Visited a specialist drive maker. He sells through dealers to builders of extruders, winders and presses, who want to be rid of gearboxes. He needs a family of three water-cooled complete torque motors, shaft height 200, that turn the machine's shaft directly. He expects 300 of each a year.

**Ratings**, at 300 rpm from a 425 V three-phase converter, class F:
- Hollow shaft: 300 Nm, peak 555. A 150 mm tube must pass through.
- Plug-on shaft: 300 Nm, peak 555.
- Solid shaft: 2000 Nm, peak 3700.

All rotors must survive 1000 rpm. Radial load is 3 kN in the plane of the flange's face, or 100 mm out on the solid shaft.

**Fit**
- Each motor hangs horizontally by its flange: IM B14, 340 spigot, sixteen M10 on 374.
- Hollow and plug-on shafts: 153 H7 bore, twelve M10 on 170. The plug-on also has an 85 H6 support bore, 130 to 180 deep.
- Solid shaft: 90 m6 x 170, M24 centre hole.
- Length: hollow 260 and plug-on 330 overall; solid 730 behind the flange.
- Mass: 160 kg for the short ones, 540 for the long one. Riggers lift them level by two DIN 580 eyes.
- Power glands: two M32, or three M63 on the solid motor.
- Absolute position (BiSS-C) and winding temperature leave by one 8-pole M12 socket, which brings 24 V.

**Site:** oil mist, splashes and condensation. IP54 for the hollow motor, IP55 for the others. Treated water at 30 °C, 6 bar at most, G1/2; 3 l/min for a short motor, 10 for the long one.

Dealers must be able to change an encoder from the rear with the motor still bolted up, and want few different spares.

Works cost aim: €3,500 for a short motor, €11,000 for the long one.

He has turning, milling, grinding, sheet cutting, welding, winding, impregnation and painting in house. Regular suppliers do castings, forgings, extrusions, pressings, mouldings, springs, rubber and electronics.

**Design reasoning**

The torques differ by nearly seven to one, but the flange is the same. I can draw three machines, or one cross-section in two lengths. Dealers want few spares and the cost aim is tight, so I take one section: one lamination, one rotor ring, one magnet tile.

**2000 Nm inside 730 mm**

The 374 bolt circle leads to a frame of 394. Inside it I get a stator bore of 264 and a rotor of 261.4 over its band, so the air gap is 1.3. The core grows in rows of 23 mm, about 100 Nm each: three rows (69 mm) for the short motors and nineteen (437 mm) for the long one. The shear on the gap is 2000 / (2π × 0.132² × 0.437) = 42 kPa rated and 77 kPa at peak. That needs water. At half that shear the long core would be 874 mm, longer than the whole motor may be.

The short winding has 34 turns of two 1.12 wires on each tooth, twelve teeth in series. That is about 82 m of 1.97 mm² copper, 1.0 ohm hot. At an estimated 23 A it makes 3 × 23² × 1.0 = 1.6 kW, which warms 3 l/min by 8 K. The long motor makes about 9 kW at 153 A, or 13 K at 10 l/min.

A water jacket cast into the housing is the usual answer. My wall is 19 mm, which leaves a sand core some 7 mm thick and over 400 long between two 6 mm walls. The terminal box's screws, with 11 mm of thread, would break into it. Instead I run stainless tube through the stator yoke: seven hairpins joined by six brazed bends into one serpentine of 14 legs. The water then touches iron only in the rear shield. At 6 bar the hoop stress in a 12 x 0.9 tube is 0.6 × 5.1 / 0.9 = 3.4 MPa. A nipple at each end seals in the rear shield with two O-rings.

I choose 36 slots against 28 poles. The cogging repeats 252 times a turn, so it should be small. The cores take 345,000 sheets of 0.5 mm a year, which pays for a stamping die; the sheets are baked together by their varnish. The rotor yoke sees a nearly steady field, so it can be solid: S355 rings, laser-cut, faced and ground, with 28 flats for the magnets. At 1000 rpm a short pole of 72 g pulls 0.072 × 0.127 × 105² = 100 N on 24 x 69 mm of glue, or 0.06 MPa. A glass-fibre band backs the glue up.

**Holding the core, and the torque after it**

The core is shrunk into the housing with 0.04 a side. An aluminium housing 40 K warmer than the shop would grow 11e-6 × 40 × 178 = 0.08 away from the core and let go. Grey iron nearly follows it, and at 300 a year sand casting with machining suits the cost. The peak torque needs 0.3 MPa of pressure at a friction of 0.15. The shrink gives up to 110,000 × 0.04 / 178 × 19 / 178 = 2.6 MPa if the core does not yield. The least shrink, after tolerances and heat, has still to be worked out; 0.3 MPa takes 0.005 a side. A set screw in a notch clocks the core.

From the housing the torque goes through the front shield to the machine. Four M8 screws sit in rim notches between the flange holes. In the long motor they are class 12.9: 4 × 28 kN × 0.15 × 0.187 m = 3.1 kNm. That covers 2000 but not 3700. I don't want the peak to rest on friction, so I add two hardened 10 mm pins that could carry it alone, at 9.9 kN each. Their diamond heads have about 55 mm² of section, hence 180 MPa in shear, of some 1000 for hardened steel. Their 3 mm lands press 9900 / (3 × 17) = 194 MPa on grey iron, which crushes at 600 or more. They bear only along the bolt circle, so the spigot still does the centring.

The same joint carries the hanging motor: about 490 kg at 0.3 m is 1.4 kNm, against roughly 10 kNm to open it.

**Shafts and bearings**

The customer's M10 threads on 170 set the front bearing of the two bored shafts: their outer edge is at radius 90, so the journal is 190 and the bearing a 61838. The hollow shaft has a 152 bore and a 61832 behind, over a wall of only 4 mm. No drive torque passes there. The solid shaft runs in a 6220 and a 6020. The front bearing is fixed, its outer ring clamped by an inner cap; the rear one floats on a wave spring.

With 3 kN at 100 mm out, the 6220 sees 3000 × 660.5 / 521.5 = 3.8 kN plus its share of the rotor. The 90 mm shaft end sees 16 × 3.7e6 / (π × 90³) = 26 MPa in torsion. All three rotor shafts are C45, each ground in one holding.

**An encoder round a 152 mm hole**

A ring encoder over a 160 mm journal is a costly special, and a second spare for the dealers. I put a stock 58 mm encoder beside the shaft, driven 3.5 to 1 by a toothed belt inside the rear shield. This keeps the motor at 235.5 mm. The other two motors carry the same encoder on the axis, on a stub screwed into the shaft. In all three a flat spring stops the encoder's body from turning.

The price is that a broken belt loses the rotor's position, and the converter must trip on it. The hollow motor's cover fills its rear face, so its water ports are radial; the others have theirs in the back.

**Boxes, cables and sealing**

Three leads rise through a window in the housing to studs on a glass-filled polyester board: 4 mm² in the short motors, 50 mm² in the long one. The small box is a sand-cast aluminium tray with two M32 entries. The long motor's box is 135 deep for its lugs, with three M63 entries in a separate plate, and stands on a steel adapter.

Flat joints close on bare metal stops, which carry the earth and squeeze closed-cell nitrile sponge by about a third. Shaft seals, O-rings and a porous drain under the winding do the rest. Two Pt1000 lie in the winding head, one a spare. The other leaves with the encoder's signals through a small board, which makes 5 V from the 24 V.

**Order of work**

Core, tubes and brazing come first, then a pressure test before any copper goes in. Then winding, impregnation, and shrinking into the hot housing. The rear shield follows. The rotor, already carrying the front shield, is guided in on a mandrel against the magnets' pull. Encoder and boxes come last.

To change an encoder, the fitter takes off the side plate and belt cover on the hollow motor, or the signal module and rear cover on the others. The encoder comes out rearward; the hollow motor's brings its carrier with it.

**Check against the brief**

The model that follows has neither the limiter nor the hollow motor's encoder plug called for below; both hold up its release.

- Rated and peak torque, 300 rpm on 425 V: to be tested. I estimate 310 V at the rated point and 390 V at peak.
- 1000 rpm: to be tested by overspeed. The winding would then generate about 13.1 × 105 / √3 = 790 V, so this is a survival speed, and the converter's protection from it is still missed: it needs a limiter that shorts the three leads, whose current and braking torque have to be worked out.
- Class F: to be tested; estimated rise 70 to 95 K over the water.
- Radial load: shaft stress met. On the solid shaft's end it adds 32 × 3000 × 100 / (π × 90³) = 4 MPa of bending, in all √(4² + 3 × 26²) = 45 MPa. Tripled for a notch that is 135, against some 200 for C45 in fatigue. Bearing life to be confirmed. I hold the solid motor to the same 3 kN as the others, though its bearing is stronger.
- Flange (340 spigot, sixteen M10 on 374), shaft ends (153 bore, twelve M10 on 170; 85 bore, 130 to 180 deep; 90 x 170, M24), 150 mm passage (152), ports (G1/2), glands (two M32, three M63) and socket (8-pole M12): met.
- Absolute position: met on the plug-on and solid motors. Missed on the hollow one by the encoder alone, which turns through the 3.5 to 1 belt: a usual count of 4096 turns overflows after 4096 / 3.5 = 1170.3 rotor turns, which shifts the angle. I leave the rest to a converter setting that the manual prescribes: the converter counts these overflows and keeps the count while it is off. Seven of them make 7 × 4096 / 3.5 = 8192 whole rotor turns, where the angle is right again. While the converter is off the rotor may turn 585 times at most, half a count, or the position is lost. The setting is to be tested. The ratio stays, as 14 pole pairs / 3.5 give 4 whole electrical periods to an encoder turn, so that the motor starts in the right phase.
- Length: met. Hollow 235.5 of 260, plug-on 299 of 330 with its signal module, solid 663 of 730 behind the flange.
- Mass: estimated at 127, 145 and 450 to 490 kg; to be weighed.
- Lifting: met. The long motor puts about 250 kg at most on an eye. An M12 is good for 340 in a straight pull, but only 240 on a sling at 45 degrees, so the long motor has M16 eyes, good for 500 at that angle. Their collars are 35 wide, which sets its front shield's rim at 40; the housing is shorter by as much as the rim gains on the plug-on motor's 35. The plug-on motor shares the rear shield, so it takes an M10 eye in front and an M16 behind. An M10 is good for 170 at 45 degrees, more than a whole short motor.
- IP54 and IP55: to be tested, also in oil mist. Mineral oil swells EPDM sponge, so the gaskets are of nitrile.
- Water: 6 bar to be proved on every core. The flow at 3 and 10 l/min is to be tested. The circuit depends on the rust inhibitor, since it ends in iron shields.
- Encoder change from the rear: met on the plug-on and solid motors. Missed in part on the hollow one, whose side plate must also come off, at the side. Its encoder cable needs a plug behind the belt cover; room for it clear of the belt has to be worked out.
- Few spares: met for the encoder and its spring, which are the same in all three. Open for the four sizes of main bearing and three of shaft seal: the dealers must say if these are few enough.
- Cost: not costed; parts and hours must be priced against €3,500 and €11,000 before release. The shared section, sand castings, solid rotor rings and stock encoder serve it.

design.py (build123d, millimetres) builds the pieces and their assembly, and ends with product, the parts list, where each made piece names the folder of its shop programs. Its other words: bodies: what moves as one, the first standing still; joins: how the copies of a body hold; joints: a tree, each at 0 in the pose drawn; couples: gears, screws, belts and cables; cables: drawn only; order: each copy with the way it comes from, and how far; show: about six seconds of the product at work; stands: false if it is held, hung or bolted down; mounted: what a wall, door or bench holds; yearly: how many are made in a year; spec: the ratings, loads, sizes and flows of such a product; drives: what moves each axis; tools: tool points with their payload; tolerances: datums, sizes and fits that matter, by piece. Part 1 of 4:

FILE: design.py
"""Three water-cooled complete torque motors of 200 mm shaft height: hollow shaft, plug-on shaft and solid shaft.

Round pieces have z along the motor, from the flange (drive end, DE) to the far end (NDE), and x toward the terminal box;
angles count from the box, clockwise as seen from the flange. Boxes and plates have x along the motor and z outward.
"""
import math
from dataclasses import dataclass
from functools import cache

from build123d import *


# ---- Standard threads, screws and seals
PITCH = {2: 0.4, 3: 0.5, 4: 0.7, 5: 0.8, 6: 1, 8: 1.25, 10: 1.5, 12: 1.75, 16: 2, 21: 1.814, 24: 3, 32: 1.5}
TAP_DRILL = {2: 1.6, 3: 2.5, 4: 3.3, 5: 4.2, 6: 5, 8: 6.8, 10: 8.5, 12: 10.2, 16: 14, 21: 19, 24: 21, 32: 30.5}
CLEARANCE = {2: 2.2, 3: 3.4, 4: 4.5, 5: 5.5, 6: 6.6, 8: 9, 12: 13}
COUNTERBORE = {4: 8, 5: 10, 6: 11, 8: 15}
SOCKET_HEAD = {2: (3.8, 1.5), 3: (5.5, 2.5), 4: (7, 3), 5: (8.5, 4), 6: (10, 5), 8: (13, 6)}  # ISO 4762: diameter, key
HEXAGON = {5: (8, 3.5, 4.7), 12: (18, 7.5, 10.8)}  # ISO 4017 and 4032: across flats, head, nut
WASHER = {4: (4.3, 9, 0.8), 5: (5.3, 10, 1), 6: (6.4, 12, 1.6), 8: (8.4, 16, 1.6), 12: (13, 24, 2.5)}  # ISO 7089
WAVE_WASHER_T = 0.5  # DIN 137, pressed flat
COPPER_WASHER, COPPER_T = {6: 10, 8: 14}, 1  # DIN 7603 A: outside, thickness
DRILL_POINT, JIG_POINT = math.tan(math.radians(20)), math.tan(math.radians(31))  # of carbide and of twist drills
LEAD_IN, EDGE = 0.5, 0.4  # EDGE breaks the cut edges that a hand meets; those of the notches and pockets in the round side are broken on the mill and not drawn
SHRINK, TIGHT, SLIP = 0.04, 0.01, 0.02  # a side: interference of a shrink fit and of a bearing's seat (m5), play of a spigot
BORED_TIGHT = 0.025  # a side: interference of a bearing's seat on a bored shaft, whose wall gives (160 p5, 190 n6)
FLOAT = 0.025  # a side: play of the floating bearing in its seat, of which a ring 10 K warmer than its hub takes 0.018 at most
DRAFT = math.tan(math.radians(2))
CAST_R = 4
CORD, GROOVE_DEEP, GROOVE_WIDE = 2, 1.55, 2.7  # O-ring cord and its groove
THIN_CORD, THIN_GROOVE_DEEP, THIN_GROOVE_WIDE = 1.5, 1.15, 1.9

# Flat joints close on bare metal stops round their screws, which carry the earth and squeeze the closed-cell foam between them by 30 to 33%
GAP, FOAM, BIG_GAP, BIG_FOAM, FOAM_INSET = 1, 1.5, 2.8, 4, 0.5
STOP_D = {3: 6, 4: 7, 5: 10, 8: 15}
SPACER_D, SPACER_LEN = {5: 9, 8: 13}, 5  # the stops of a saddle

# ---- Frame
FRAME_R = 197
BORE_R, CORE_STOP_R = 178, 176  # the core is shrunk in from the far end, up to a shoulder
REAR_LEN = 37
BOLT_R = 187  # IM B14 flange: 16 x M10 on a circle of 374
FLANGE_HOLES = [22.5 * k for k in range(16)]
FLANGE_THREAD = 15
CENTRING_R, CENTRING_H = 170, 4  # IM B14 centring spigot, 340 h8
SPIGOT_R, SPIGOT_IN_R, SPIGOT_LEN = BORE_R - 2 * SLIP, 172, 9
SHIELD_SEAL_R = BORE_R + GROOVE_DEEP  # a shield's O-ring lies on its spigot, in a recess of the housing's bore
FRONT_SCREWS = [56.25 + 90 * k for k in range(4)]
NOTCH_W = 16
SHIELD_THREAD = 18
DOWEL_D, DOWEL_LEN, REAR_DOWEL = 8, 20, 180
FITTED_D, FITTED_LEN = 10, 40  # the solid motor's two dowels, which could carry its peak torque alone: 9.9 kN each, 180 MPa in shear
DIAMOND_PLAY, DIAMOND_LAND, DIAMOND_ANGLE = 0.03, 3, 30  # their heads bear along the bolt circle, and give 0.05 across it, so that the spigot centres the shield
FITTED_POSITION, FITTED_PRESS = 0.05, 0.015  # the zone of their holes, from the joint face and the spigot; the shanks' oversize, p6
PIN_COLLAR, PIN_COLLAR_ROOM = (13, 2), (13.5, 2.2)  # diameter and height: a dowel is pressed down to its collar, which the shield's counterbore traps
EYE_THREAD, REAR_EYE_Z = {10: 19, 16: 29}, 18  # DIN 580 lifting eyes, whose shanks are 17 and 27 long
EYE_FACE_D, EYE_FACE_DEEP, EYE_SINK = {10: 26, 16: 36}, 0.8, 1  # flat for an eye's collar
EYE_BOSS_R, EYE_BOSS_FROM, EYE_BOSS_LEN = 12, 158, 18  # cast behind the solid motor's front eyes, whose holes are deeper than the rim
PROBE_ANGLE, PROBE_Z, PROBE_THREAD, PROBE_FACE_D = 117, (13, 143), 9, 20  # M8 for vibration probes
SEAM_Z, SEAM_W, SEAM_DEEP = (24, 472), 2, 0.5  # its flanks lean at 45 degrees
WINDOW_Z = 33  # the leads' window, from the housing's far end
PIN_D, PIN_ANGLE, PIN_NOTCH_W, PIN_NOTCH_DEEP, PIN_LEN, PIN_Z = 10, 180, 10.2, 3, 20, 15  # M10 set screw: the key that clocks the core on its way in, tightened afterwards
DRAIN_D, DRAIN_LEN, DRAIN_Z = 8, 10, 20  # under the far winding head, opposite the box, for condensate and leaks
LABEL, LABEL_ANGLE, LABEL_Z = (80, 50, 0.6), 270, 80  # rating plate

# ---- Stator
ROW = 23  # the core grows by one row of magnets for each 100 N m
SHEET, PACKET = 0.5, ROW / 2  # the core is all stamped sheets; its first packet is drawn sheet by sheet, the others as one body each
SLOTS, STATOR_R, SLOT_R, TOOTH_W = 36, 132, 157, 12  # against 28 poles: 252 cogging periods a turn, under 0.1% of the rated torque; ripple 1.4%
TIP_T, SLOT_MOUTH = 1.5, 6
END_PLATE_T, END_PLATE_R, HEAD_GAP = 2, 160.5, 2
LINER_T, WEDGE_T, SEPARATOR_OUT = 0.3, 0.8, 7
COIL_R, COIL_HEAD = (134.5, 156.6), 11
WIRE_D = 1.12  # IEC 60317-13, grade 2
SHORT_COIL, LONG_COIL = (34, 2, 1, 23), (22, 3, 4, 153)  # turns on a tooth, wires in hand, parallel paths, rated amps of a phase
HEAD_R, HEAD_Z = 138.5, -3.5  # the front coil heads are pressed back, 3.5 clear of the bearing cap
RING_R, RING_Z = (137, 152), (10, 22)  # star point and phase connections, beyond the core
LEAD_Z = 17.5  # the phase leads leave the connection ring this far behind the core
SENSOR = (16, 8, HEAD_GAP)  # lies on a tooth's end, and the coil is wound over it
SENSOR_LEAD_R = 162  # its lead turns rearward here, outside the coil heads

# ---- Cooling circuit: one serpentine of seven hairpins through the stator yoke
LEGS, TUBE_R = 14, 167
LEG_STEP = 360 / LEGS
LEG_SPAN = 2 * TUBE_R * math.sin(math.radians(LEG_STEP / 2))
TUBE_D, TUBE_WALL, TUBE_HOLE, HAIRPIN_BEND, HAIRPIN_OUT = 12, 0.9, 12.2, 24, 26
TUBE_STUB = 16  # keeps the heat of brazing off the core
RETURN_D, RETURN_WALL, RETURN_BEND, RETURN_OUT, SOCKET_LEN = 10, 0.8, 20, 27, 8
PORTS = (5.5 * LEG_STEP, 6.5 * LEG_STEP)
PORT_D, PORT_THREAD, PORT_Z, PORT_WAY = 21, 14.5, 16.5, 10  # ISO 1179-1 G1/2; the thread counts from the sealing face
PORT_FACE_D, PORT_FACE_DEEP = 27, 0.7  # the flat on which a radial fitting seals
NIPPLE_D, NIPPLE_LEN, NIPPLE_HEAD, NIPPLE_BORE = 16, 49, 12, 8
NIPPLE_GROOVE_D, NIPPLE_GROOVE_W, NIPPLE_GROOVES = 13.6, 2, (NIPPLE_LEN - 6.5, NIPPLE_LEN - 3)  # the first O-ring stays dry behind the second; the water has a rust inhibitor

# ---- Rotor
POLES, SEAT_R, YOKE_R, MAGNET_R, MAGNET_W, BAND_T = 28, 100, 124, 130, 24, 0.7
BALANCE_R, BALANCE_T, BALANCE_HOLE_R, BALANCE_HOLES = 123, 5, 115, 12  # below the magnets, whose flux it would short
COLLAR_R, COLLAR_LEN = 105, 6
KEY_W, KEY_H, KEY_DEEP, KEY_SHORT = 18, 11, 7, 6  # DIN 6885 A; the key is 6 shorter than the core

# ---- Bearings: bore, outside, width, balls
B61838, B61832, B6020, B6220, B6800 = (190, 240, 24, 32), (160, 200, 20, 32), (100, 150, 24, 14), (100, 180, 34, 10), (10, 19, 5, 0)
CIRCLIP, CLIP_PLAY = {190: (185, 4, 14), 100: (96.5, 3, 9)}, 0.15  # DIN 471, by shaft: groove, thickness, width
SPRING_H, SPRING_T, SPRING_W, SPRING_WAVES, SPRING_PRESS = 4, 0.8, 6, {B61832: 9, B6020: 7}, 0.15
CAP_SCREWS = [22.5 + 45 * k for k in range(8)]
CAP_PILOT, CAP_GAP = 2, 0.3  # the cap stands off the hub, so that its pilot clamps the outer ring
SEAL_BOSS_W, SEAL_BOSS_H = 4.5, 2

# ---- Shaft ends
NOSE_Z = -5
CENTRING_BORE_R, NOSE_BOLT_R, NOSE_HOLES, NOSE_THREAD = 76.5, 85, [30 * k for k in range(12)], 16  # 153 H7, 12 x M10 on 170
HOLLOW_BORE_R, HOLLOW_CENTRING, HOLLOW_LEN = 76, 10, 235.5
PLUG_BORE_R, PLUG_CENTRING = 73, 14
SUPPORT_R, SUPPORT_Z = 42.5, (125, 175)  # 85 H6 support bore
END_R, END_LEN, END_THREAD, END_CONE_R = 45 + TIGHT, 170, 50, 18  # 90 m6 x 170, centre hole DIN 332-D M24
SHOULDER_R, HOLLOW_SHOULDER_R = 58, 86
END_FILLET = 2
STUB_D, STUB_THREAD, JOURNAL_END = 10, 13, 21.5
MANDREL_D, MANDREL_THREAD, PILOT_D, PILOT_LEN = 16, 28, 24, 5  # the far end takes the mandrel that guides the rotor in, and then the encoder's stub
STUB_COLLAR, STUB_FLATS, STUB_SHANK, STUB_RELIEF = (30, 10), (24, 6), 24, (13, 4)
VENT_R, VENT_ANGLE, VENT_DEEP = 99, 347.5, 6  # M6 hole beside the cap screws of the solid motor


@dataclass(frozen=True)
class FixedEnd:
    """The fixed bearing with its seal and cap, and the flange face around them."""
    bearing: tuple
    z: float  # the bearing's front face
    seal: tuple  # bore, outside, width
    seal_z: float
    face: tuple  # (r, z) of the flange face, from the seal out to the centring spigot
    web_z: float
    hub_r: float
    screw: int
    screw_r: float
    screw_z: float  # under the head
    cap_t: float

    @property
    def cap_z(self):
        return self.z + self.bearing[2] + CAP_PILOT

    @property
    def hub_z(self):
        return self.cap_z - CAP_GAP


BORED_END = FixedEnd(B61838, 17, (190, 210, 10), 0, ((135, 4), (135, 1.5, EDGE), (165, 1.5), (165, -CENTRING_H, LEAD_IN)), 14, 135, 6, 127.5, 10.5, 7)
SOLID_END = FixedEnd(B6220, 22, (100, 115, 9), 7, ((152, 11), (152, -CENTRING_H, LEAD_IN)), 23, 110, 8, 100, 21, 8)


@dataclass(frozen=True)
class Motor:
    name: str
    end: FixedEnd
    front: float  # length of the DE shield
    length: float  # of the housing
    rows: int
    gap: float  # from the core to the housing's far end
    notch: float  # depth of the notches of the DE shield's screws
    dowels: tuple
    eyes: tuple
    eye: tuple  # in the DE shield: thread, and z
    rear_screws: tuple
    phase: float  # the rotor's angle
    stand: tuple  # x, y, yaw and roll on the floor
    torque: tuple  # rated and peak, N m

    @property
    def back(self):
        return self.front + self.length

    @property
    def core(self):
        return self.rows * ROW

    @property
    def core_end(self):
        return self.back - self.gap

    @property
    def core_start(self):
        return self.core_end - self.core

    @property
    def place(self):
        x, y, yaw, roll = self.stand
        return Pos(x, y, FRAME_R) * Rot(0, 0, yaw) * Rot(-roll, 0, 0) * Location(Plane((0, 0, 0), x_dir=(0, 0, 1), z_dir=(1, 0, 0)))


FRONT_EYES, EIGHT_SCREWS = tuple(33.75 - 90 * k for k in range(4)), tuple(11.25 + 45 * k for k in range(8))
TOP_EYES = FRONT_EYES[:2]  # midway between screws; a motor hangs level from a cross beam by a DE and an NDE eye in line, clear of the box: 250 kg each at most, of 700 for M16, or 500 at 45 degrees
HOLLOW = Motor("hollow", BORED_END, 23.5, 158.5, 3, 55.5, 9, (163.5, 343.5), FRONT_EYES, (10, 11.75), (45, 91, 135, -135, -91, -45), 25, (0, 0, -5, 30), (300, 555))
PLUG_ON = Motor("plug-on", BORED_END, 35, 158.5, 3, 55.5, 23, (73.5, 253.5), TOP_EYES, (10, 14), EIGHT_SCREWS, 9, (-28, 405, 0, 41), (300, 555))
SOLID = Motor("solid", SOLID_END, 40, 522.5, 19, 51.5, 15, (73.5, 253.5), TOP_EYES, (16, 20), EIGHT_SCREWS, 0, (-61, 832, 0, 50), (2000, 3700))
MOTORS, COAXIAL = (HOLLOW, PLUG_ON, SOLID), (PLUG_ON, SOLID)
RATED_RPM = 300  # the rotors bear 1000

# ---- Pocketed NDE shield of the hollow motor; z from the housing's far end
POCKETS = [(22.5, 56), (67.5, 56), (112.5, 56), (154, 48), (202.5, 56), (247.5, 56), (292.5, 56), (337.5, 56)]  # angle, width
POCKET_FLOOR_R, POCKET_LEN = 182, 26
SCREW_POCKETS = [(45, 24), (93, 28), (135, 14), (-135, 14), (-93, 28), (-45, 24)]
SCREW_POCKET_R, SCREW_POCKET_Z = 179.5, 17
POCKETED_EYES = (36.5, 124, -124, -36.5)
HOLLOW_BEARING_Z, HOLLOW_HUB_R, HOLLOW_RIM_R, WEB_Z = -8, 109, 152, (14, 22)
BELT_ROOM_R, BAY_R, BAY_W, BAY_SEAT_W = 160, (110, 171.5), 90, 122  # the encoder comes out rearward through the bay, on its carrier
CABLE_ANGLE, CABLE_Z, CABLE_HOLE = 64, 9, 12
SLEEVE_BORE, SLEEVE_LEN, RUBBER_PRESS = 9.5, 8, 0.15  # lines each cable hole of a shield
SPARE_PLUG, SPARE_AT = (6, 8, 4), (17, -14)  # of the second temperature sensor, in the pocket under the side plate
COVER_R, COVER_T, COVER_BOSS_R, COVER_SPIGOT, COVER_PLAY = 196, 6, 100, 1.5, 0.1
COVER_SCREW_R, COVER_SCREWS, COVER_SEAL_R, REAR_SEAL = 188, CAP_SCREWS, 175.5, (160, 180, 10)

# ---- Belt drive of the encoder: HTD 670-5M-9 on 112 and 32 teeth, set to 25 N a strand
BELT_PITCH, BELT_LINE, BELT_T, BELT_W, BELT_Z = 5, 0.57, 1.2, 9, 24.5
LARGE_TEETH, SMALL_TEETH = 112, 32
GAP_R, GAP_DEEP, GAP_TIP_R = 1.65, 2.25, 0.5  # groove for the ISO 13050 H5M tooth, 3.05 wide and 2.06 high with roots of R 0.43
LARGE_R, SMALL_R = (teeth * BELT_PITCH / math.tau - BELT_LINE for teeth in (LARGE_TEETH, SMALL_TEETH))
PULLEY_W, RIM_T, RIM_H, PULLEY_HUB_R = 10.5, 1.5, 2.5, 85
AUX_R, AUX_ANGLE, AUX_COLLAR_D, AUX_FLAT, AUX_BEARING_Z, AUX_PLAY = 140.5, 3 * LEG_STEP, 12.5, 4.5, (3, 13), 0.2
CARRIER, CARRIER_EYE_D, CARRIER_EARS, BELT_WAY = (32, BAY_W - 0.4, 21), 16, (116, 5), 79
CARRIER_SCREWS, TENSION_SLOT = [(-4, -52), (-4, 52)], 8.5
BORE_CLIP = (20, 1, 15, 1.1)  # DIN 472 19 x 1: groove, thickness, inside, width of the groove

# ---- Encoder and its spring coupling
ENCODER_D, ENCODER_LEN, ENCODER_BOSS, ENCODER_SCREW_R, ENCODER_SHAFT_D, ENCODER_SEAT, ENCODER_WEB = 58, 24, 1, 22, 16, 14, 19
COUPLING, COUPLING_T, COUPLING_BORE_R, COUPLING_EAR_R, COUPLING_PAD_R, EARS = (50, 76), 0.5, 10, 36, 3.5, (90, 270)
LEAF_W, LEAF_SPANS, LEAF_GAP, STAND_OFF = 1, (44, 38), 4, 1

# ---- Plain NDE shield and encoder cover of the plug-on and solid motors
PLAIN_BEARING_Z, PLAIN_HUB_R, PLAIN_RIM_R, PLAIN_WEB_Z, PLAIN_EYE_R, RECESS_R, RECESS_DEEP = -14, 85, 152, 25, 28, 104, 2
RELIEF_R = 50  # under the coupling
CUP_H, CUP_WALL, CUP_FLANGE_R, CUP_FLANGE_T, CUP_SEAL_R, CUP_SCREW_R, CUP_SCREWS = 30, 4, 122, 6.5, 108, 116, [60 * k for k in range(6)]
CUP_THREAD, M3_THREAD, PAD_THREAD = 8.5, 7, 6.5
MODULE_ANGLE, MODULE_R, SENSOR_CABLE_R, CUP_PAD = 270, 60, 94, (36, 82, 10)  # the signal module stands on the cover, on a seat that is thickened inward

# ---- Side plate and signal module
PLATE, PLATE_TOP, PLATE_ANGLE, PLATE_Z = (78, 128), 202, 68.5, 176
PLATE_RECESS_X, RECESS_RUN_OUT = -6, 10  # the plate seats on the housing up to here, and on its gasket beyond
FLUSH_ANGLE = 32  # under the gasket, housing and NDE shield meet without their chamfers, so that no groove leads into the pocket
PLATE_SCREWS, PLATE_SCREW_Z = [(-29, 49.5), (-29, -49.5)], 196.5
MODULE_AT, PLATE_HOLE, PLATE_HOLE_D = (22, 18), (19, 14), 14
MODULE_W, MODULE_LEN, MODULE_H, MODULE_NOSE = 26, 66, 34, (8, 11)
MODULE_BASE, MODULE_BASE_Y, MODULE_BASE_T = (32, 78), 2.5, 3
MODULE_SCREWS = [(-11, -31.5), (11, -31.5), (-12, 37), (12, 37)]
MODULE_PANEL = (10, 36, 0.5)
ROOM, ROOM_Y, ROOM_H, LEDGE, LEDGE_Z = (21, 50), 3, 30, 7, 12
BOARD, BOARD_HOLES, BOARD_THREAD = (20, 49, 1.6), [(-7, -21.5), (7, 21.5)], 5
SOCKET_W, SOCKET_OUT, SOCKET_Z, SOCKET_THREAD = 18, 11, 23, 12
MODULE_GASKET = (31, 61)

# ---- Terminal boxes
GROMMET_T, SENSOR_CABLE_D = 4, 3
PLUG_PITCH, PLUG_Z, PLUG_THREAD, PLUG_HEAD = 48, 26.5, 32, (37, 4)  # EN 60423 M32 x 1.5
BOX_FOOT, BOX_TOP, BOX_H, BOX_CORNER, BOX_PAD_W, LID_T = 105, 114, 49, 4, 88, 10
BOX_WALL, BOX_NARROW, LID_SCREW, LID_THREAD, LID_RECESS = 5, 84, 49, 12, 5
BIG_LEN, BIG_W, BIG_H, BIG_FOOT_W, BIG_KNEE = 278, 286, 135, 234, 18
BIG_WALL, BIG_FRONT_WALL, BIG_BOSS, BIG_THREAD, BIG_WINDOW = 7, 14, 14, 18, (256, 82, 20)
ENTRY_T, ENTRY_SCREWS = 12, [(y, z) for y in (-132, 132) for z in (22, 122)]
BIG_PLUG_PITCH, BIG_PLUG_Z, BIG_PLUG_THREAD, BIG_PLUG_LEN, BIG_PLUG_HEAD, BIG_PLUG_SEAL_R = 91.5, 69, 63, 12, (83, 3), 35  # EN 60423 M63 x 1.5
BIG_LID, BIG_LID_X, BIG_LID_STEP, BIG_LID_RIM = (297, 294, 12), -5.5, 5.5, 30
BIG_LID_SCREWS = [(-109, -134), (129, -134), (129, 134), (-101, 134)]  # the last is out of line, so that the lid fits one way only
ADAPTER, ADAPTER_SCREWS = (243, 220, 15), [(x, y) for x, side in ((-28, 52), (102, 30)) for y in (-side, side)]  # its width leaves the lifting eye beside it room to turn
SPOT_FACE = 1.5


@dataclass(frozen=True)
class Terminals:
    """A terminal box's neck, floor and terminal board; x from the middle of the box."""
    z: float  # of the box's middle, from the housing's far end
    base: float  # of the box's underside, from the axis
    plate: tuple  # the neck's plate: from x, to x, width, underside, top
    foot: tuple
    window: tuple
    screw: int
    neck_screws: list
    neck_screw_z: float
    floor: float
    floor_screws: list
    stud: int  # this and all below
    studs: list
    board: tuple  # middle x, length, width, height
    stud_recess: float
    board_screw: int
    board_screws: list
    earth: tuple  # its screw goes down into the housing
    strip: tuple
    lead_d: float
    lead_pitch: float
    lanes: tuple  # y of the sensors' cables in the window
    lug: tuple  # palm width, palm thickness, barrel diameter, length

    @property
    def window_x(self):
        return self.z - WINDOW_Z


def corners(xs, y):
    return [(x, side * y) for x in xs for side in (-1, 1)]


SMALL = Terminals(38, 209, (-52, 52, 104, 200, 208), (-15, 37), (20, 52), 5, corners((-6, 28), 46), 201, 8, corners((-34, 34), 34),
                  5, [(-32, y) for y in (-18, 0, 18)], (-27, 30, 54, 16), 10, 4, corners((-20,), 9), (28, -16), (33, 10), 4.2, 18, (-9, 9, 18), (10, 1, 5.6, 15))
LARGE = Terminals(103.5, 232 + BIG_GAP, (-42, 116, 136, 206, 216), (52, 112), (26, 56), 8, corners((66, 92), 52), 205, 10, corners((-100, 100), 92),
                  12, [(-30, y) for y in (-55, 0, 55)], (-35, 56, 160, 30), 18, 6, corners((-53,), 27.5), (79, 40), (108, 10), 12, 16, (-8, 8, 23), (24, 4, 14, 52))
STRIP, STRIP_POLES = (12, 26, 14), (6, 10.5)  # terminal strip of the temperature sensors


def terminals(motor):
    return LARGE if motor is SOLID else SMALL


# ---- Sketches, holes and places that several pieces use
def polar(r, angle):
    return r * math.cos(math.radians(angle)), r * math.sin(math.radians(angle))


def outline(points, plane=Plane.XZ):
    """A polygon; a third number chamfers that corner, or rounds it if negative."""
    with BuildSketch(plane) as sketch:
        Polygon(*[point[:2] for point in points], align=None)
        for u, v, size in (point for point in points if len(point) == 3):
            corner = sketch.vertices().sort_by_distance((u, v, 0))[0]
            if size > 0:
                chamfer(corner, size)
            else:
                fillet(corner, -size)
    return sketch.sketch


def rounded(length, width, radius, z=0, at=(0, 0)):
    with BuildSketch(Plane.XY.offset(z)) as sketch:
        with Locations(at):
            RectangleRounded(length, width, radius)
    return sketch.sketch


def turned(points):
    with BuildPart() as part:
        revolve(outline(points), Axis.Z)
    return part.part


def ring(inner, outer, z0, z1):
    return turned([(inner, z0), (outer, z0), (outer, z1), (inner, z1)])


def plain(d, depth, above=0):
    """A flat-bottomed or through hole, pointing down from z = 0, like the holes below."""
    return ring(0, d / 2, -depth, above)


def drilled(d, depth, lead_in=0, point=DRILL_POINT):
    mouth = [(d / 2 + lead_in, 0), (d / 2, -lead_in)] if lead_in else [(d / 2, 0)]
    return turned([(0, 0), *mouth, (d / 2, -depth), (0, -depth - d / 2 * point)])


def drill_depth(d, thread):
    return thread + 2 * PITCH[d]


def tapped(d, thread, above=0):
    core, depth = TAP_DRILL[d] / 2, drill_depth(d, thread)
    return turned([(0, above), (d / 2, above), (d / 2, -thread), (core, -thread), (core, -depth), (0, -depth - core * DRILL_POINT)])


def counterbored(d, seat, depth):
    head, shank = COUNTERBORE[d] / 2, CLEARANCE[d] / 2
    return turned([(0, 0), (head, 0), (head, -seat), (shank, -seat), (shank, -depth), (0, -depth)])


def countersunk(d, depth):
    head, shank = 1.12 * d, CLEARANCE[d] / 2  # ISO 10642
    return turned([(0, 0), (head, 0), (shank, shank - head), (shank, -depth), (0, -depth)])


def broken_mouth(d):
    """Breaks the edge of a hole."""
    return turned([(0, 0), (d / 2 + EDGE, 0), (0, -d / 2 - EDGE)])


def side_flat(d, deep):
    """A flat in the frame's round side; its flank leans at 45 degrees."""
    return turned([(0, 1), (d / 2 + deep + 1, 1), (d / 2, -deep), (0, -deep)])


def face_groove(r, z=0):
    return ring(r - GROOVE_WIDE / 2, r + GROOVE_WIDE / 2, z, z + GROOVE_DEEP)


def thin_groove(r):
    """Under a screwed-in head, round its thread of radius r."""
    return ring(r, r + THIN_GROOVE_WIDE, 0, THIN_GROOVE_DEEP)


def eye_hole(d, spot_faced):
    """For a lifting eye: countersunk, on the round side or in a flat for its collar."""
    with BuildPart() as part:
        with Locations((0, 0, -EYE_FACE_DEEP * spot_faced)):
            add([tapped(d, EYE_THREAD[d]), drilled(d, 2 * EYE_SINK, EYE_SINK)])
        if spot_faced:
            add(side_flat(EYE_FACE_D[d], EYE_FACE_DEEP))
    return part.part


def add_stops(screw, places, height):
    """They rise from z = 0 of each place."""
    with Locations(*places):
        Cylinder(STOP_D[screw] / 2, height, align=(Align.CENTER, Align.CENTER, Align.MIN))


def cut(tool, places):
    with Locations(*places):
        add(tool, mode=Mode.SUBTRACT)


FLIP = Rot(180, 0, 0)


def circle(r, angles, z, front=False):
    """Places on a circle about z, their z toward the NDE, or toward the flange if front."""
    return [Rot(0, 0, angle) * Pos(r, 0, z) * (FLIP if front else Pos()) for angle in angles]


def radial(angle, z, r=0):
    """A place on the frame's side: x along the motor, z outward."""
    return Rot(0, 0, angle) * Location(Plane((r, 0, z), x_dir=(0, 0, 1), z_dir=(1, 0, 0)))


def on(points, z):
    return [Pos(x, y, z) for x, y in points]


def up(*zs):
    return [Pos(0, 0, z) for z in zs]


def surface(y, r=FRAME_R):
    """Height of the frame's round side at y from the middle."""
    return math.sqrt(r * r - y * y)


# ---- Housings
DOWEL_SPARE, KNOCK_OUT_D = 1, 7
LUG_T, LUG_ANGLE, LUG_Z, LUG_IN_R, LUG_HOLE = 10, 10, 22, 161, 6
NECK_THREAD, EARTH_THREAD, PLATE_THREAD, SEAT_DEEP = 11, 20, 10, 1.5


def spot_faces(points, lift=0):
    """Flats on the frame's round side, under these points of a neck or plate."""
    return [Pos(x, y, round(surface(y) - SEAT_DEEP) + lift) for x, y in points]


def neck_seats(motor):
    """Where the neck's screws, and last the earth screw, enter the housing."""
    box = terminals(motor)
    return [radial(0, motor.length - box.z) * at for at in spot_faces([*box.neck_screws, box.earth])]


def plate_seats():
    return [radial(PLATE_ANGLE, PLATE_Z - HOLLOW.front) * at for at in spot_faces(PLATE_SCREWS)]


def housing_profile(motor):
    length, stop_z = motor.length, motor.core_start - motor.front
    return [(SHIELD_SEAL_R, 0, LEAD_IN), (FRAME_R, 0, LEAD_IN), (FRAME_R, length, LEAD_IN), (SHIELD_SEAL_R, length, LEAD_IN),
            (SHIELD_SEAL_R, length - GROOVE_WIDE), (BORE_R, length - GROOVE_WIDE), (BORE_R, stop_z), (CORE_STOP_R, stop_z),
            (CORE_STOP_R, SPIGOT_LEN + 1), (BORE_R, SPIGOT_LEN + 1), (BORE_R, GROOVE_WIDE), (SHIELD_SEAL_R, GROOVE_WIDE)]


def clamping_lugs(z, turn=0):
    return circle(TUBE_R, [turn + 2 * k * LEG_STEP for k in range(LEGS // 2)], z)


def add_lugs(z=LUG_Z, turn=0, wall=CORE_STOP_R):
    """Cast in the bore, between the hairpins; the housing is screwed down by them on the mill."""
    side = [(LUG_IN_R, LUG_T / 2), (wall + 0.2, LUG_T / 2, -CAST_R), (wall + 0.2, LUG_T), (wall + 1, LUG_T)]
    section = Pos(0, 0, z) * outline([*side, *[(r, -height, *size) for r, height, *size in side[::-1]]])
    for k in range(LEGS // 2):
        revolve(Rot(0, 0, turn + 2 * k * LEG_STEP - LUG_ANGLE / 2) * section, Axis.Z, LUG_ANGLE)


def add_flush_edge(z, inward):
    """Leaves the joint's outer edge square under the side plate's gasket."""
    section = outline([(FRAME_R - 2 * LEAD_IN, z), (FRAME_R, z), (FRAME_R, z + 2 * LEAD_IN * inward)])
    revolve(Rot(0, 0, PLATE_ANGLE - FLUSH_ANGLE / 2) * section, Axis.Z, FLUSH_ANGLE)


def front_dowel(motor):
    """Diameter and length of the DE shield's dowels."""
    return (FITTED_D, FITTED_LEN) if motor is SOLID else (DOWEL_D, DOWEL_LEN)


def dowel_hole(d=DOWEL_D, length=DOWEL_LEN):
    return drilled(d, length / 2 + DOWEL_SPARE, LEAD_IN)


def seam_profile(z):
    floor_r, half = FRAME_R - SEAM_DEEP, SEAM_W / 2
    return [(FRAME_R, z - half), (floor_r, z - half + SEAM_DEEP), (floor_r, z + half - SEAM_DEEP), (FRAME_R, z + half)]


def drain_place(motor):
    return radial(PIN_ANGLE, motor.length - DRAIN_Z, FRAME_R)


def housing(motor):
    length, box = motor.length, terminals(motor)
    with BuildPart() as part:
        revolve(outline(housing_profile(motor)), Axis.Z)
        add_lugs()
        cut(plain(LUG_HOLE, LUG_T), clamping_lugs(LUG_Z + LUG_T / 2))
        cut(tapped(8, SHIELD_THREAD), circle(BOLT_R, FRONT_SCREWS, 0, front=True) + circle(BOLT_R, motor.rear_screws, length))
        cut(dowel_hole(*front_dowel(motor)), circle(BOLT_R, motor.dowels, 0, front=True))
        cut(dowel_hole(), circle(BOLT_R, [REAR_DOWEL], length))
        cut(plain(DRAIN_D, FRAME_R - BORE_R + 2), [drain_place(motor)])
        extrude(radial(0, length - WINDOW_Z, BORE_R - 5) * rounded(*box.window, 7), 30, mode=Mode.SUBTRACT)
        cut(plain(COUNTERBORE[box.screw], 0, 6), neck_seats(motor))
        cut(tapped(box.screw, NECK_THREAD), neck_seats(motor)[:-1])
        cut(plain(box.screw, EARTH_THREAD), neck_seats(motor)[-1:])
        cut(plain(PIN_D, FRAME_R - BORE_R + 2), pin_places(motor))
        cut(broken_mouth(PIN_D), pin_places(motor))
        cut(broken_mouth(DRAIN_D), [drain_place(motor)])
        if motor is SOLID:
            for z in SEAM_Z:
                revolve(outline([*seam_profile(z), (FRAME_R + 1, z)]), Axis.Z, mode=Mode.SUBTRACT)
        else:
            probes = [radial(PROBE_ANGLE, z, FRAME_R - LEAD_IN) for z in PROBE_Z]
            cut(side_flat(PROBE_FACE_D, LEAD_IN), [at * Pos(0, 0, LEAD_IN) for at in probes])
            cut(tapped(8, PROBE_THREAD), probes)
            cut(broken_mouth(8), probes)
        if motor is HOLLOW:
            add_flush_edge(length, -1)
            cut(plain(COUNTERBORE[4], 0, 6), plate_seats())
            cut(tapped(4, PLATE_THREAD), plate_seats())
    return part.part


def pins(motor):
    """The first set screw stands near the bore's mouth, where it meets the core's notch early."""
    return [motor.core_end - PIN_Z, *([motor.core_start + PIN_Z] if motor is SOLID else [])]


def pin_places(motor):
    return [radial(PIN_ANGLE, z - motor.front, FRAME_R) for z in pins(motor)]


def make_hollow_housing():
    return housing(HOLLOW)


def make_plug_on_housing():
    return housing(PLUG_ON)


def make_solid_housing():
    return housing(SOLID)


def curved_sheet(length, width, radius, thickness, holes=()):
    """A thin sheet that lies round the frame, about x; its width is measured along the arc."""
    half = math.degrees(width / 2 / (radius + thickness / 2))
    with BuildPart() as part:
        with BuildSketch(Plane.XZ):
            with Locations((0, radius + thickness / 2)):
                Rectangle(length, thickness)
        face = part.pending_faces.pop().rotate(Axis.X, -half)
        revolve(face, Axis.X, 2 * half)
        for (x, y), hole in holes:
            extrude(Rot(-math.degrees(math.asin(y / radius)), 0, 0) * Pos(x, 0, radius - 5) * hole, 10, mode=Mode.SUBTRACT)
    return part.part


def disc(d):
    with BuildSketch() as sketch:
        Circle(d / 2)
    return sketch.sketch


def make_rating_plate():
    length, width, thickness = LABEL
    return curved_sheet(length, width, FRAME_R, thickness)


# ---- DE shields and bearing caps
SEAL_LIP, SHOULDER_IN = 2, 8


def front_profile(motor):
    end, length = motor.end, motor.front
    seat_r, seal_r, seal_end = end.bearing[1] / 2, end.seal[1] / 2, end.seal_z + end.seal[2]
    lip_r, lip_z, room_r = seal_r - 4, seal_end + SEAL_LIP, seat_r - SHOULDER_IN
    boss_r, face_z = seal_r + SEAL_BOSS_W, end.face[0][1]
    return [(seal_r, face_z - SEAL_BOSS_H, LEAD_IN), (boss_r, face_z - SEAL_BOSS_H, EDGE), (boss_r, face_z), *end.face, (CENTRING_R, -CENTRING_H, LEAD_IN), (CENTRING_R, 0),
            (FRAME_R, 0, 1), (FRAME_R, length, LEAD_IN), (SPIGOT_R, length), (SPIGOT_R, length + SPIGOT_LEN, 1), (SPIGOT_IN_R, length + SPIGOT_LEN),
            (SPIGOT_IN_R - DRAFT * (length + SPIGOT_LEN - end.web_z), end.web_z, -CAST_R), (end.hub_r + DRAFT * (end.hub_z - end.web_z), end.web_z, -CAST_R),
            (end.hub_r, end.hub_z), (seat_r, end.hub_z, 1), (seat_r, end.z), (room_r, end.z), (room_r, lip_z), (lip_r, lip_z), (lip_r, seal_end), (seal_r, seal_end)]


def screw_notch():
    with BuildSketch() as sketch:
        with Locations((BOLT_R + NOTCH_W / 2, 0)):
            SlotCenterToCenter(NOTCH_W, NOTCH_W)
    return sketch.sketch


def face_holes(motor):
    """Diameter and places of the holes that open in the flange's face."""
    end, face_z = motor.end, motor.end.face[0][1]
    return [(10, circle(BOLT_R, FLANGE_HOLES, 0, front=True)), (KNOCK_OUT_D, circle(BOLT_R, motor.dowels, 0, front=True)),
            (COUNTERBORE[end.screw], circle(end.screw_r, CAP_SCREWS, face_z, front=True)), *([(6, circle(VENT_R, [VENT_ANGLE], face_z, front=True))] if motor is SOLID else [])]


def front_shield(motor):
    end, (eye_d, eye_z) = motor.end, motor.eye
    face_z = end.face[0][1]
    with BuildPart() as part:
        revolve(outline(front_profile(motor)), Axis.Z)
        if motor is SOLID:
            with Locations(*[radial(angle, eye_z, EYE_BOSS_FROM) for angle in motor.eyes]):
                Cylinder(EYE_BOSS_R, EYE_BOSS_LEN, align=(Align.CENTER, Align.CENTER, Align.MIN))
        cut(tapped(10, FLANGE_THREAD), circle(BOLT_R, FLANGE_HOLES, 0, front=True))
        for angle in FRONT_SCREWS:
            extrude(Rot(0, 0, angle) * screw_notch(), motor.notch, mode=Mode.SUBTRACT)
        cut(plain(CLEARANCE[8], motor.front), circle(BOLT_R, FRONT_SCREWS, motor.front))
        cut(dowel_hole(*front_dowel(motor)), circle(BOLT_R, motor.dowels, motor.front))
        cut(plain(KNOCK_OUT_D, motor.front), circle(BOLT_R, motor.dowels, motor.front))
        cut(counterbored(end.screw, end.screw_z + COPPER_T - face_z, end.hub_z - face_z), circle(end.screw_r, CAP_SCREWS, face_z, front=True))
        if motor is SOLID:
            cut(plain(*PIN_COLLAR_ROOM), circle(BOLT_R, motor.dowels, motor.front))
            cut(tapped(6, VENT_DEEP), circle(VENT_R, [VENT_ANGLE], face_z, front=True))
        for d, places in face_holes(motor):
            cut(broken_mouth(d), places)
        cut(eye_hole(eye_d, motor in COAXIAL), [radial(angle, eye_z, FRAME_R) for angle in motor.eyes])
    return part.part


def make_hollow_front_shield():
    return front_shield(HOLLOW)


def make_plug_on_front_shield():
    return front_shield(PLUG_ON)


def make_solid_front_shield():
    return front_shield(SOLID)


def cap_profile(end):
    """z = 0 is the face toward the hub; the pilot clamps the outer ring."""
    pilot_r, bore_r = end.bearing[1] / 2 - 0.1, (SEAT_R if end is BORED_END else SHOULDER_R) + 1
    return [(bore_r, end.cap_t, LEAD_IN), (bore_r, 0), (pilot_r - SHOULDER_IN + 1, 0), (pilot_r - SHOULDER_IN + 1, -CAP_PILOT), (pilot_r, -CAP_PILOT, LEAD_IN),
            (pilot_r, 0), (end.hub_r, 0), (end.hub_r, end.cap_t, LEAD_IN)]


def bearing_cap(end):
    with BuildPart() as part:
        revolve(outline(cap_profile(end)), Axis.Z)
        cut(plain(end.screw, end.cap_t), circle(end.screw_r, CAP_SCREWS, end.cap_t))
    return part.part


def make_large_bearing_cap():
    return bearing_cap(BORED_END)


def make_small_bearing_cap():
    return bearing_cap(SOLID_END)


# ---- NDE shields and covers
NIPPLE_SEAT, NIPPLE_LEAD_IN = {HOLLOW: 17, PLUG_ON: 15}, 1  # depth of the nipples' bores in the two shields
HUB_OUT = 2  # the hub reaches past the bearing


@dataclass(frozen=True)
class FloatingEnd:
    """The stator side of an NDE shield: the rim, the cast room inside it, and the hub of the floating bearing."""
    rim_r: float
    floor_z: float
    hub_r: float
    bearing: tuple
    bearing_z: float

    @property
    def seat_r(self):
        return self.bearing[1] / 2 + FLOAT

    @property
    def hub_z(self):
        return self.bearing_z - HUB_OUT

    @property
    def shoulder_r(self):
        return self.bearing[1] / 2 - SHOULDER_IN

    @property
    def shoulder_z(self):
        return self.bearing_z + self.bearing[2] + SPRING_H

    @property
    def cast_room(self):
        return [(self.rim_r - DRAFT * self.floor_z, self.floor_z, -CAST_R), (self.hub_r + DRAFT * (self.floor_z - self.hub_z), self.floor_z, -CAST_R)]

    @property
    def profile(self):
        """From the frame's side in to the wave spring's shoulder."""
        return [(FRAME_R, 0, LEAD_IN), (SPIGOT_R, 0), (SPIGOT_R, -SPIGOT_LEN, 1), (SPIGOT_IN_R, -SPIGOT_LEN), (SPIGOT_IN_R, 0), (self.rim_r, 0), *self.cast_room,
                (self.hub_r, self.hub_z), (self.seat_r, self.hub_z, 1), (self.seat_r, self.shoulder_z), (self.shoulder_r, self.shoulder_z)]


POCKETED_END = FloatingEnd(HOLLOW_RIM_R, WEB_Z[0], HOLLOW_HUB_R, B61832, HOLLOW_BEARING_Z)
PLAIN_END = FloatingEnd(PLAIN_RIM_R, PLAIN_WEB_Z, PLAIN_HUB_R, B6020, PLAIN_BEARING_Z)


def nipple_seat(motor):
    """The bore for a nipple's two O-rings, with its lead-in and a relief through the spigot."""
    r, mouth_r, depth = NIPPLE_D / 2, NIPPLE_D / 2 + NIPPLE_LEAD_IN, NIPPLE_SEAT[motor]
    return turned([(0, SPIGOT_LEN), (mouth_r, SPIGOT_LEN), (mouth_r, 0), (r, -NIPPLE_LEAD_IN), (r, -depth), (0, -depth)])


def pocket_flank(width, z):
    """From the pocket's floor out past the frame's side."""
    half = width / 2 - DRAFT * z
    return (POCKET_FLOOR_R + DRAFT * z, half - 5), (FRAME_R + 20, half + 6)


def rim_pocket(width, grow=0):
    """A cast pocket on +x, open to the side and to the housing."""
    with BuildPart() as part:
        for z in (-grow, POCKET_LEN):
            (floor, narrow), (reach, wide) = pocket_flank(width, z)
            add(outline([(floor, -narrow, -CAST_R), (reach, -wide), (reach, wide), (floor, narrow, -CAST_R)], Plane.XY.offset(z)))
        loft(ruled=True)
    return part.part


def encoder_bay(width):
    with BuildSketch() as sketch:
        Circle(BAY_R[1])
        with Locations((BAY_R[0], 0)):
            Rectangle(FRAME_R, width, align=(Align.MIN, Align.CENTER), mode=Mode.INTERSECT)
        fillet([corner for corner in sketch.vertices() if abs(corner.Y) > 1], 7)
    return Rot(0, 0, AUX_ANGLE) * sketch.sketch


def screw_pocket(width):
    with BuildSketch() as sketch:
        with Locations((SCREW_POCKET_R + 20, 0)):
            RectangleRounded(40, width, 6)
    return sketch.sketch


def carrier_screws(z):
    return [Rot(0, 0, AUX_ANGLE) * Pos(AUX_R + x, y, z) for x, y in CARRIER_SCREWS]


def radial_ports(r):
    return [radial(angle, PORT_Z, r) for angle in PORTS]


def pocketed_profile():
    return [*POCKETED_END.profile, (POCKETED_END.shoulder_r, WEB_Z[1]), (BELT_ROOM_R, WEB_Z[1]),
            (BELT_ROOM_R, REAR_LEN, LEAD_IN), (FRAME_R, REAR_LEN, LEAD_IN)]


RADIAL_CABLE_DEEP = POCKET_FLOOR_R - BAY_R[1] + 16


def make_pocketed_rear_shield():
    with BuildPart() as part:
        revolve(outline(pocketed_profile()), Axis.Z)
        add_flush_edge(0, 1)
        for angle, width in POCKETS:
            cut(rim_pocket(width), [Rot(0, 0, angle)])
        for angle, width in SCREW_POCKETS:
            extrude(Rot(0, 0, angle) * Pos(0, 0, SCREW_POCKET_Z) * screw_pocket(width), REAR_LEN, mode=Mode.SUBTRACT)
        extrude(encoder_bay(BAY_W), REAR_LEN, mode=Mode.SUBTRACT)
        extrude(Pos(0, 0, WEB_Z[1]) * encoder_bay(BAY_SEAT_W), REAR_LEN, mode=Mode.SUBTRACT)
        cut(plain(5, WEB_Z[1] - WEB_Z[0] + 1), carrier_screws(WEB_Z[1]))
        cut(plain(CLEARANCE[8], REAR_LEN), circle(BOLT_R, HOLLOW.rear_screws, REAR_LEN))
        cut(dowel_hole(), circle(BOLT_R, [REAR_DOWEL], 0, front=True))
        cut(plain(5, REAR_LEN - POCKET_LEN), circle(COVER_SCREW_R, COVER_SCREWS, REAR_LEN))
        cut(eye_hole(10, spot_faced=False), [radial(angle, REAR_EYE_Z, FRAME_R) for angle in POCKETED_EYES])
        cut(plain(CABLE_HOLE, RADIAL_CABLE_DEEP), [radial(CABLE_ANGLE, CABLE_Z, POCKET_FLOOR_R + 5)])
        # Water: in by the radial port, round the corner to the nipple
        cut(nipple_seat(HOLLOW), circle(TUBE_R, PORTS, 0, front=True))
        cut(side_flat(PORT_FACE_D, PORT_FACE_DEEP), radial_ports(FRAME_R))
        cut(tapped(PORT_D, PORT_THREAD), radial_ports(FRAME_R - PORT_FACE_DEEP))
        cut(broken_mouth(PORT_D), radial_ports(FRAME_R - PORT_FACE_DEEP))
        cut(drilled(PORT_WAY, FRAME_R - TUBE_R + 1, point=JIG_POINT), radial_ports(FRAME_R))
    return part.part


SENSOR_CABLE_AT = Pos(*polar(SENSOR_CABLE_R, MODULE_ANGLE), REAR_LEN)
RECESS_Z, CABLE_HOLE_DEEP = REAR_LEN - RECESS_DEEP, REAR_LEN - PLAIN_WEB_Z + CAST_R


def plain_profile():
    return [*PLAIN_END.profile, (PLAIN_END.shoulder_r, PLAIN_WEB_Z), (PLAIN_EYE_R, PLAIN_WEB_Z),
            (PLAIN_EYE_R, RECESS_Z), (RECESS_R, RECESS_Z), (RECESS_R, REAR_LEN, LEAD_IN), (FRAME_R, REAR_LEN, 1)]


def make_plain_rear_shield():
    with BuildPart() as part:
        revolve(outline(plain_profile()), Axis.Z)
        cut(plain(CLEARANCE[8], REAR_LEN), circle(BOLT_R, EIGHT_SCREWS, REAR_LEN))
        cut(dowel_hole(), circle(BOLT_R, [REAR_DOWEL], 0, front=True))
        cut(eye_hole(16, spot_faced=True), [radial(angle, REAR_EYE_Z, FRAME_R) for angle in TOP_EYES])
        cut(tapped(5, CUP_THREAD), circle(CUP_SCREW_R, CUP_SCREWS, REAR_LEN))
        cut(plain(2 * RELIEF_R, STAND_OFF), up(RECESS_Z))
        add_stops(3, circle(COUPLING_EAR_R, EARS, RECESS_Z - STAND_OFF), STAND_OFF)
        cut(plain(3, RECESS_Z - PLAIN_WEB_Z), circle(COUPLING_EAR_R, EARS, RECESS_Z))
        cut(plain(CABLE_HOLE, CABLE_HOLE_DEEP), [SENSOR_CABLE_AT])
        # Water: straight through from the port in the back to the nipple
        cut(nipple_seat(PLUG_ON), circle(TUBE_R, PORTS, 0, front=True))
        cut(tapped(PORT_D, PORT_THREAD), circle(TUBE_R, PORTS, REAR_LEN))
        cut(broken_mouth(PORT_D), circle(TUBE_R, PORTS, REAR_LEN))
        cut(plain(PORT_WAY, REAR_LEN), circle(TUBE_R, PORTS, REAR_LEN))
    return part.part


COVER_H = NOSE_Z + HOLLOW_LEN - HOLLOW.back - REAR_LEN
COVER_SPIGOT_W, COVER_LIP = 6, 5


def belt_cover_profile():
    seal_r, spigot_r, lip_z = REAR_SEAL[1] / 2, BELT_ROOM_R - COVER_PLAY, COVER_H - REAR_SEAL[2]
    return [(seal_r - COVER_LIP, 0), (spigot_r - COVER_SPIGOT_W, 0), (spigot_r - COVER_SPIGOT_W, -COVER_SPIGOT), (spigot_r, -COVER_SPIGOT, LEAD_IN), (spigot_r, 0),
            (COVER_R, 0, EDGE), (COVER_R, COVER_T, 1), (COVER_BOSS_R, COVER_T), (COVER_BOSS_R, COVER_H, 1), (seal_r, COVER_H, LEAD_IN), (seal_r, lip_z), (seal_r - COVER_LIP, lip_z)]


def make_belt_cover():
    with BuildPart() as part:
        revolve(outline(belt_cover_profile()), Axis.Z)
        add(face_groove(COVER_SEAL_R), mode=Mode.SUBTRACT)
        cut(countersunk(5, COVER_T), circle(COVER_SCREW_R, COVER_SCREWS, COVER_T))
    return part.part


def cup_profile():
    outer_r, inner_r, roof = RECESS_R + 1, RECESS_R - CUP_WALL, CUP_H - CUP_WALL
    return [(0, roof), (inner_r - DRAFT * (roof + RECESS_DEEP), roof, -CAST_R), (inner_r, 0.2 - RECESS_DEEP), (RECESS_R - COVER_PLAY, 0.2 - RECESS_DEEP, LEAD_IN), (RECESS_R - COVER_PLAY, 0),
            (CUP_FLANGE_R, 0), (CUP_FLANGE_R, CUP_FLANGE_T), (outer_r, CUP_FLANGE_T, -CAST_R), (outer_r - DRAFT * (CUP_H - CUP_FLANGE_T), CUP_H, -CAST_R - CUP_WALL), (0, CUP_H)]


MODULE_SEAT = Rot(0, 0, MODULE_ANGLE) * Pos(MODULE_R, 0, CUP_H - SPOT_FACE)


def module_seat():
    return MODULE_SEAT * rounded(*CUP_PAD[:2], 7, at=(0, MODULE_BASE_Y))

def module_pad():
    with BuildPart() as part:
        extrude(module_seat(), -CUP_PAD[2], taper=3)
    return part.part


def make_encoder_cover():
    with BuildPart() as part:
        revolve(outline(cup_profile()), Axis.Z)
        add(module_pad())
        extrude(module_seat(), SPOT_FACE, mode=Mode.SUBTRACT)
        cut(tapped(3, PAD_THREAD), [MODULE_SEAT * at for at in on(MODULE_SCREWS, 0)])
        cut(plain(CABLE_HOLE, CUP_PAD[2]), [MODULE_SEAT])
        add(face_groove(CUP_SEAL_R), mode=Mode.SUBTRACT)
        cut(counterbored(5, SPOT_FACE, CUP_FLANGE_T), circle(CUP_SCREW_R, CUP_SCREWS, CUP_FLANGE_T))
    return part.part


# ---- Stator
HALF_PITCH = math.radians(180 / SLOTS)


def slot(inner, outer, inset=0):
    """A slot between two parallel-sided teeth, on +x."""
    def half(x):
        return x * math.tan(HALF_PITCH) - (TOOTH_W / 2 + inset) / math.cos(HALF_PITCH)
    return outline([(inner, -half(inner)), (outer, -half(outer)), (outer, half(outer)), (inner, half(inner))], Plane.XY)


def lamination(outer_r):
    with BuildSketch() as sketch:
        Circle(outer_r)
        Circle(STATOR_R, mode=Mode.SUBTRACT)
        with PolarLocations(0, SLOTS, 180 / SLOTS):
            add(slot(STATOR_R + TIP_T, SLOT_R), mode=Mode.SUBTRACT)
        with PolarLocations(STATOR_R, SLOTS, 180 / SLOTS):
            Rectangle(4 * TIP_T, SLOT_MOUTH, mode=Mode.SUBTRACT)
    return sketch.sketch


def stator_sheet(outer_r):
    with BuildSketch() as sketch:
        add(lamination(outer_r))
        with PolarLocations(TUBE_R, LEGS, LEG_STEP / 2):
            Circle(TUBE_HOLE / 2, mode=Mode.SUBTRACT)
        with Locations(polar(BORE_R, PIN_ANGLE)):
            Rectangle(2 * PIN_NOTCH_DEEP, PIN_NOTCH_W, mode=Mode.SUBTRACT)
    return sketch.sketch


def make_stator_lamination():
    with BuildPart() as part:
        extrude(stator_sheet(BORE_R + SHRINK), SHEET)
    return part.part


def make_stator_packet():
    """23 stator laminations, baked together by their insulating varnish."""
    with BuildPart() as part:
        extrude(stator_sheet(BORE_R + SHRINK), PACKET)  # drawn as one body
    return part.part


def make_stator_end_plate():
    with BuildPart() as part:
        extrude(lamination(END_PLATE_R), END_PLATE_T)
    return part.part


def slot_insulation(core):  # drawn as one body
    """Liners and wedges of all slots with their cuff, and in each slot the paper between its two phases."""
    inner, outer = STATOR_R + TIP_T, SLOT_R - LINER_T
    with BuildPart() as part:
        with BuildSketch(Plane.XY.offset(-END_PLATE_T)):
            with PolarLocations(0, SLOTS, 180 / SLOTS):
                add(slot(inner, SLOT_R))
                add(slot(inner + WEDGE_T, outer, LINER_T), mode=Mode.SUBTRACT)
        extrude(amount=core + 2 * END_PLATE_T + LINER_T)
        with BuildSketch(Plane.XY.offset(-SEPARATOR_OUT)):
            with PolarLocations(inner + WEDGE_T, SLOTS, 180 / SLOTS):
                Rectangle(outer - inner - WEDGE_T, LINER_T, align=(Align.MIN, Align.CENTER))
        extrude(amount=core + 2 * SEPARATOR_OUT)
        add(ring(SLOT_R - LINER_T / 2, SLOT_R + 1.5, core + END_PLATE_T, core + END_PLATE_T + LINER_T))
    return part.part


def winding(core):  # wound in place; its turns are drawn as one body
    """36 tooth coils in star, and the ring of their connections.

    From the terminal box on, the teeth carry +U +V -V -W -U +U +V +W -W, and each further quarter the same with the signs of the last reversed.
    The quarters lie in series in the short winding and in parallel in the long one."""
    with BuildPart() as coil:
        for r in COIL_R:
            with BuildSketch(Plane.YZ.offset(r)):
                with Locations((0, core / 2)):
                    RectangleRounded(2 * r * math.tan(HALF_PITCH) - 0.5, core + 2 * COIL_HEAD, 9)
        loft(ruled=True)
        with BuildSketch():  # the lined floors of the slots
            RegularPolygon(SLOT_R - LINER_T, SLOTS, major_radius=False)
        extrude(amount=2 * core, both=True, mode=Mode.INTERSECT)
        with BuildSketch(Plane.YZ):
            with Locations((0, core / 2)):
                RectangleRounded(TOOTH_W + 2 * LINER_T + 0.1, core + 2 * (END_PLATE_T + HEAD_GAP), 1.5)
        extrude(amount=BORE_R, mode=Mode.SUBTRACT)
        with Locations((0, 0, HEAD_Z)):
            Box(2 * HEAD_R, 3 * TOOTH_W, COIL_HEAD, align=(Align.CENTER, Align.CENTER, Align.MAX), mode=Mode.SUBTRACT)
    with BuildPart() as part:
        revolve(outline([(r, core + z, -3) for r, z in zip((*RING_R, *RING_R[::-1]), (RING_Z[0], RING_Z[0], RING_Z[1], RING_Z[1]))]), Axis.Z)
        with PolarLocations(0, SLOTS):
            add(coil.part)
    return part.part


def make_short_slot_insulation():
    return slot_insulation(HOLLOW.core)


def make_long_slot_insulation():
    return slot_insulation(SOLID.core)


def make_short_winding():
    return winding(HOLLOW.core)


def make_long_winding():
    return winding(SOLID.core)


def make_temperature_sensor():
    with BuildPart() as part:
        Box(*SENSOR, align=(Align.CENTER, Align.CENTER, Align.MIN))
    return part.part


def u_tube(d, wall, bend, end_z, turn_z):
    with BuildPart() as part:
        with BuildLine(Plane.XZ):
            FilletPolyline((-LEG_SPAN / 2, end_z), (-LEG_SPAN / 2, turn_z), (LEG_SPAN / 2, turn_z), (LEG_SPAN / 2, end_z), radius=bend)
        with BuildSketch(Plane.XY.offset(end_z)):
            with Locations((-LEG_SPAN / 2, 0)):
                Circle(d / 2)
                Circle(d / 2 - wall, mode=Mode.SUBTRACT)
        sweep()
    return part.part


def make_short_hairpin():
    return u_tube(TUBE_D, TUBE_WALL, HAIRPIN_BEND, HOLLOW.core + TUBE_STUB, -HAIRPIN_OUT)


def make_long_hairpin():
    return u_tube(TUBE_D, TUBE_WALL, HAIRPIN_BEND, SOLID.core + TUBE_STUB, -HAIRPIN_OUT)


def make_return_bend():
    return u_tube(RETURN_D, RETURN_WALL, RETURN_BEND, -SOCKET_LEN, RETURN_OUT)


def nipple_profile():
    head_r, head_z = NIPPLE_D / 2 - 2 * SLIP, NIPPLE_LEN - NIPPLE_HEAD
    return [(RETURN_D / 2, -SOCKET_LEN, 0.3), (RETURN_D / 2, 0), (TUBE_D / 2, 0), (TUBE_D / 2, head_z - 2), (head_r, head_z), (head_r, NIPPLE_LEN, LEAD_IN)]


def make_water_nipple():
    with BuildPart() as part:
        revolve(outline([(NIPPLE_BORE / 2, -SOCKET_LEN), *nipple_profile(), (NIPPLE_BORE / 2, NIPPLE_LEN)]), Axis.Z)
        cut(ring(NIPPLE_GROOVE_D / 2, NIPPLE_D, -NIPPLE_GROOVE_W / 2, NIPPLE_GROOVE_W / 2), up(*NIPPLE_GROOVES))
    return part.part


# ---- Shafts and rotor
def journal(bearing):
    return bearing[0] / 2 + (BORED_TIGHT if bearing in (B61838, B61832) else TIGHT)


def rotor_seat(motor, start):
    """From the front of the rotor's seat to the back of its collar."""
    collar_z = motor.core_end + BALANCE_T
    return [(SEAT_R + SHRINK, start, 1), (SEAT_R + SHRINK, collar_z), (COLLAR_R, collar_z, LEAD_IN), (COLLAR_R, collar_z + COLLAR_LEN, 1)]


def bored_nose(motor):
    r, shoulder_z = journal(B61838), BORED_END.z + B61838[2]
    return [(r, NOSE_Z, 1.5), (r, shoulder_z), *rotor_seat(motor, shoulder_z)]


def encoder_z(motor):
    """The face of the spring coupling that carries a coaxial encoder."""
    return motor.back + REAR_LEN - RECESS_DEEP + COUPLING_T


def coaxial_tail(motor):
    r, bearing_z = journal(B6020), motor.back + PLAIN_BEARING_Z
    return [(SHOULDER_R, motor.core_end + BALANCE_T + COLLAR_LEN), (SHOULDER_R, bearing_z, LEAD_IN), (r, bearing_z), (r, motor.back + JOURNAL_END, 1)]


def shaft_outside(motor):
    if motor is HOLLOW:
        r, bearing_z = journal(B61832), motor.back + HOLLOW_BEARING_Z
        return [*bored_nose(motor), (HOLLOW_SHOULDER_R, motor.core_end + BALANCE_T + COLLAR_LEN), (HOLLOW_SHOULDER_R, bearing_z, LEAD_IN), (r, bearing_z), (r, NOSE_Z + HOLLOW_LEN, 1)]
    if motor is PLUG_ON:
        return [*bored_nose(motor), *coaxial_tail(motor)]
    r, shoulder_z, seat_z = journal(B6220), SOLID_END.z + B6220[2], motor.core_start - BALANCE_T - 1
    return [(END_R, -END_LEN, 1.5), (END_R, 0, -END_FILLET), (r, 0, 1), (r, shoulder_z), (SHOULDER_R, shoulder_z, LEAD_IN), (SHOULDER_R, seat_z), *rotor_seat(motor, seat_z), *coaxial_tail(motor)]
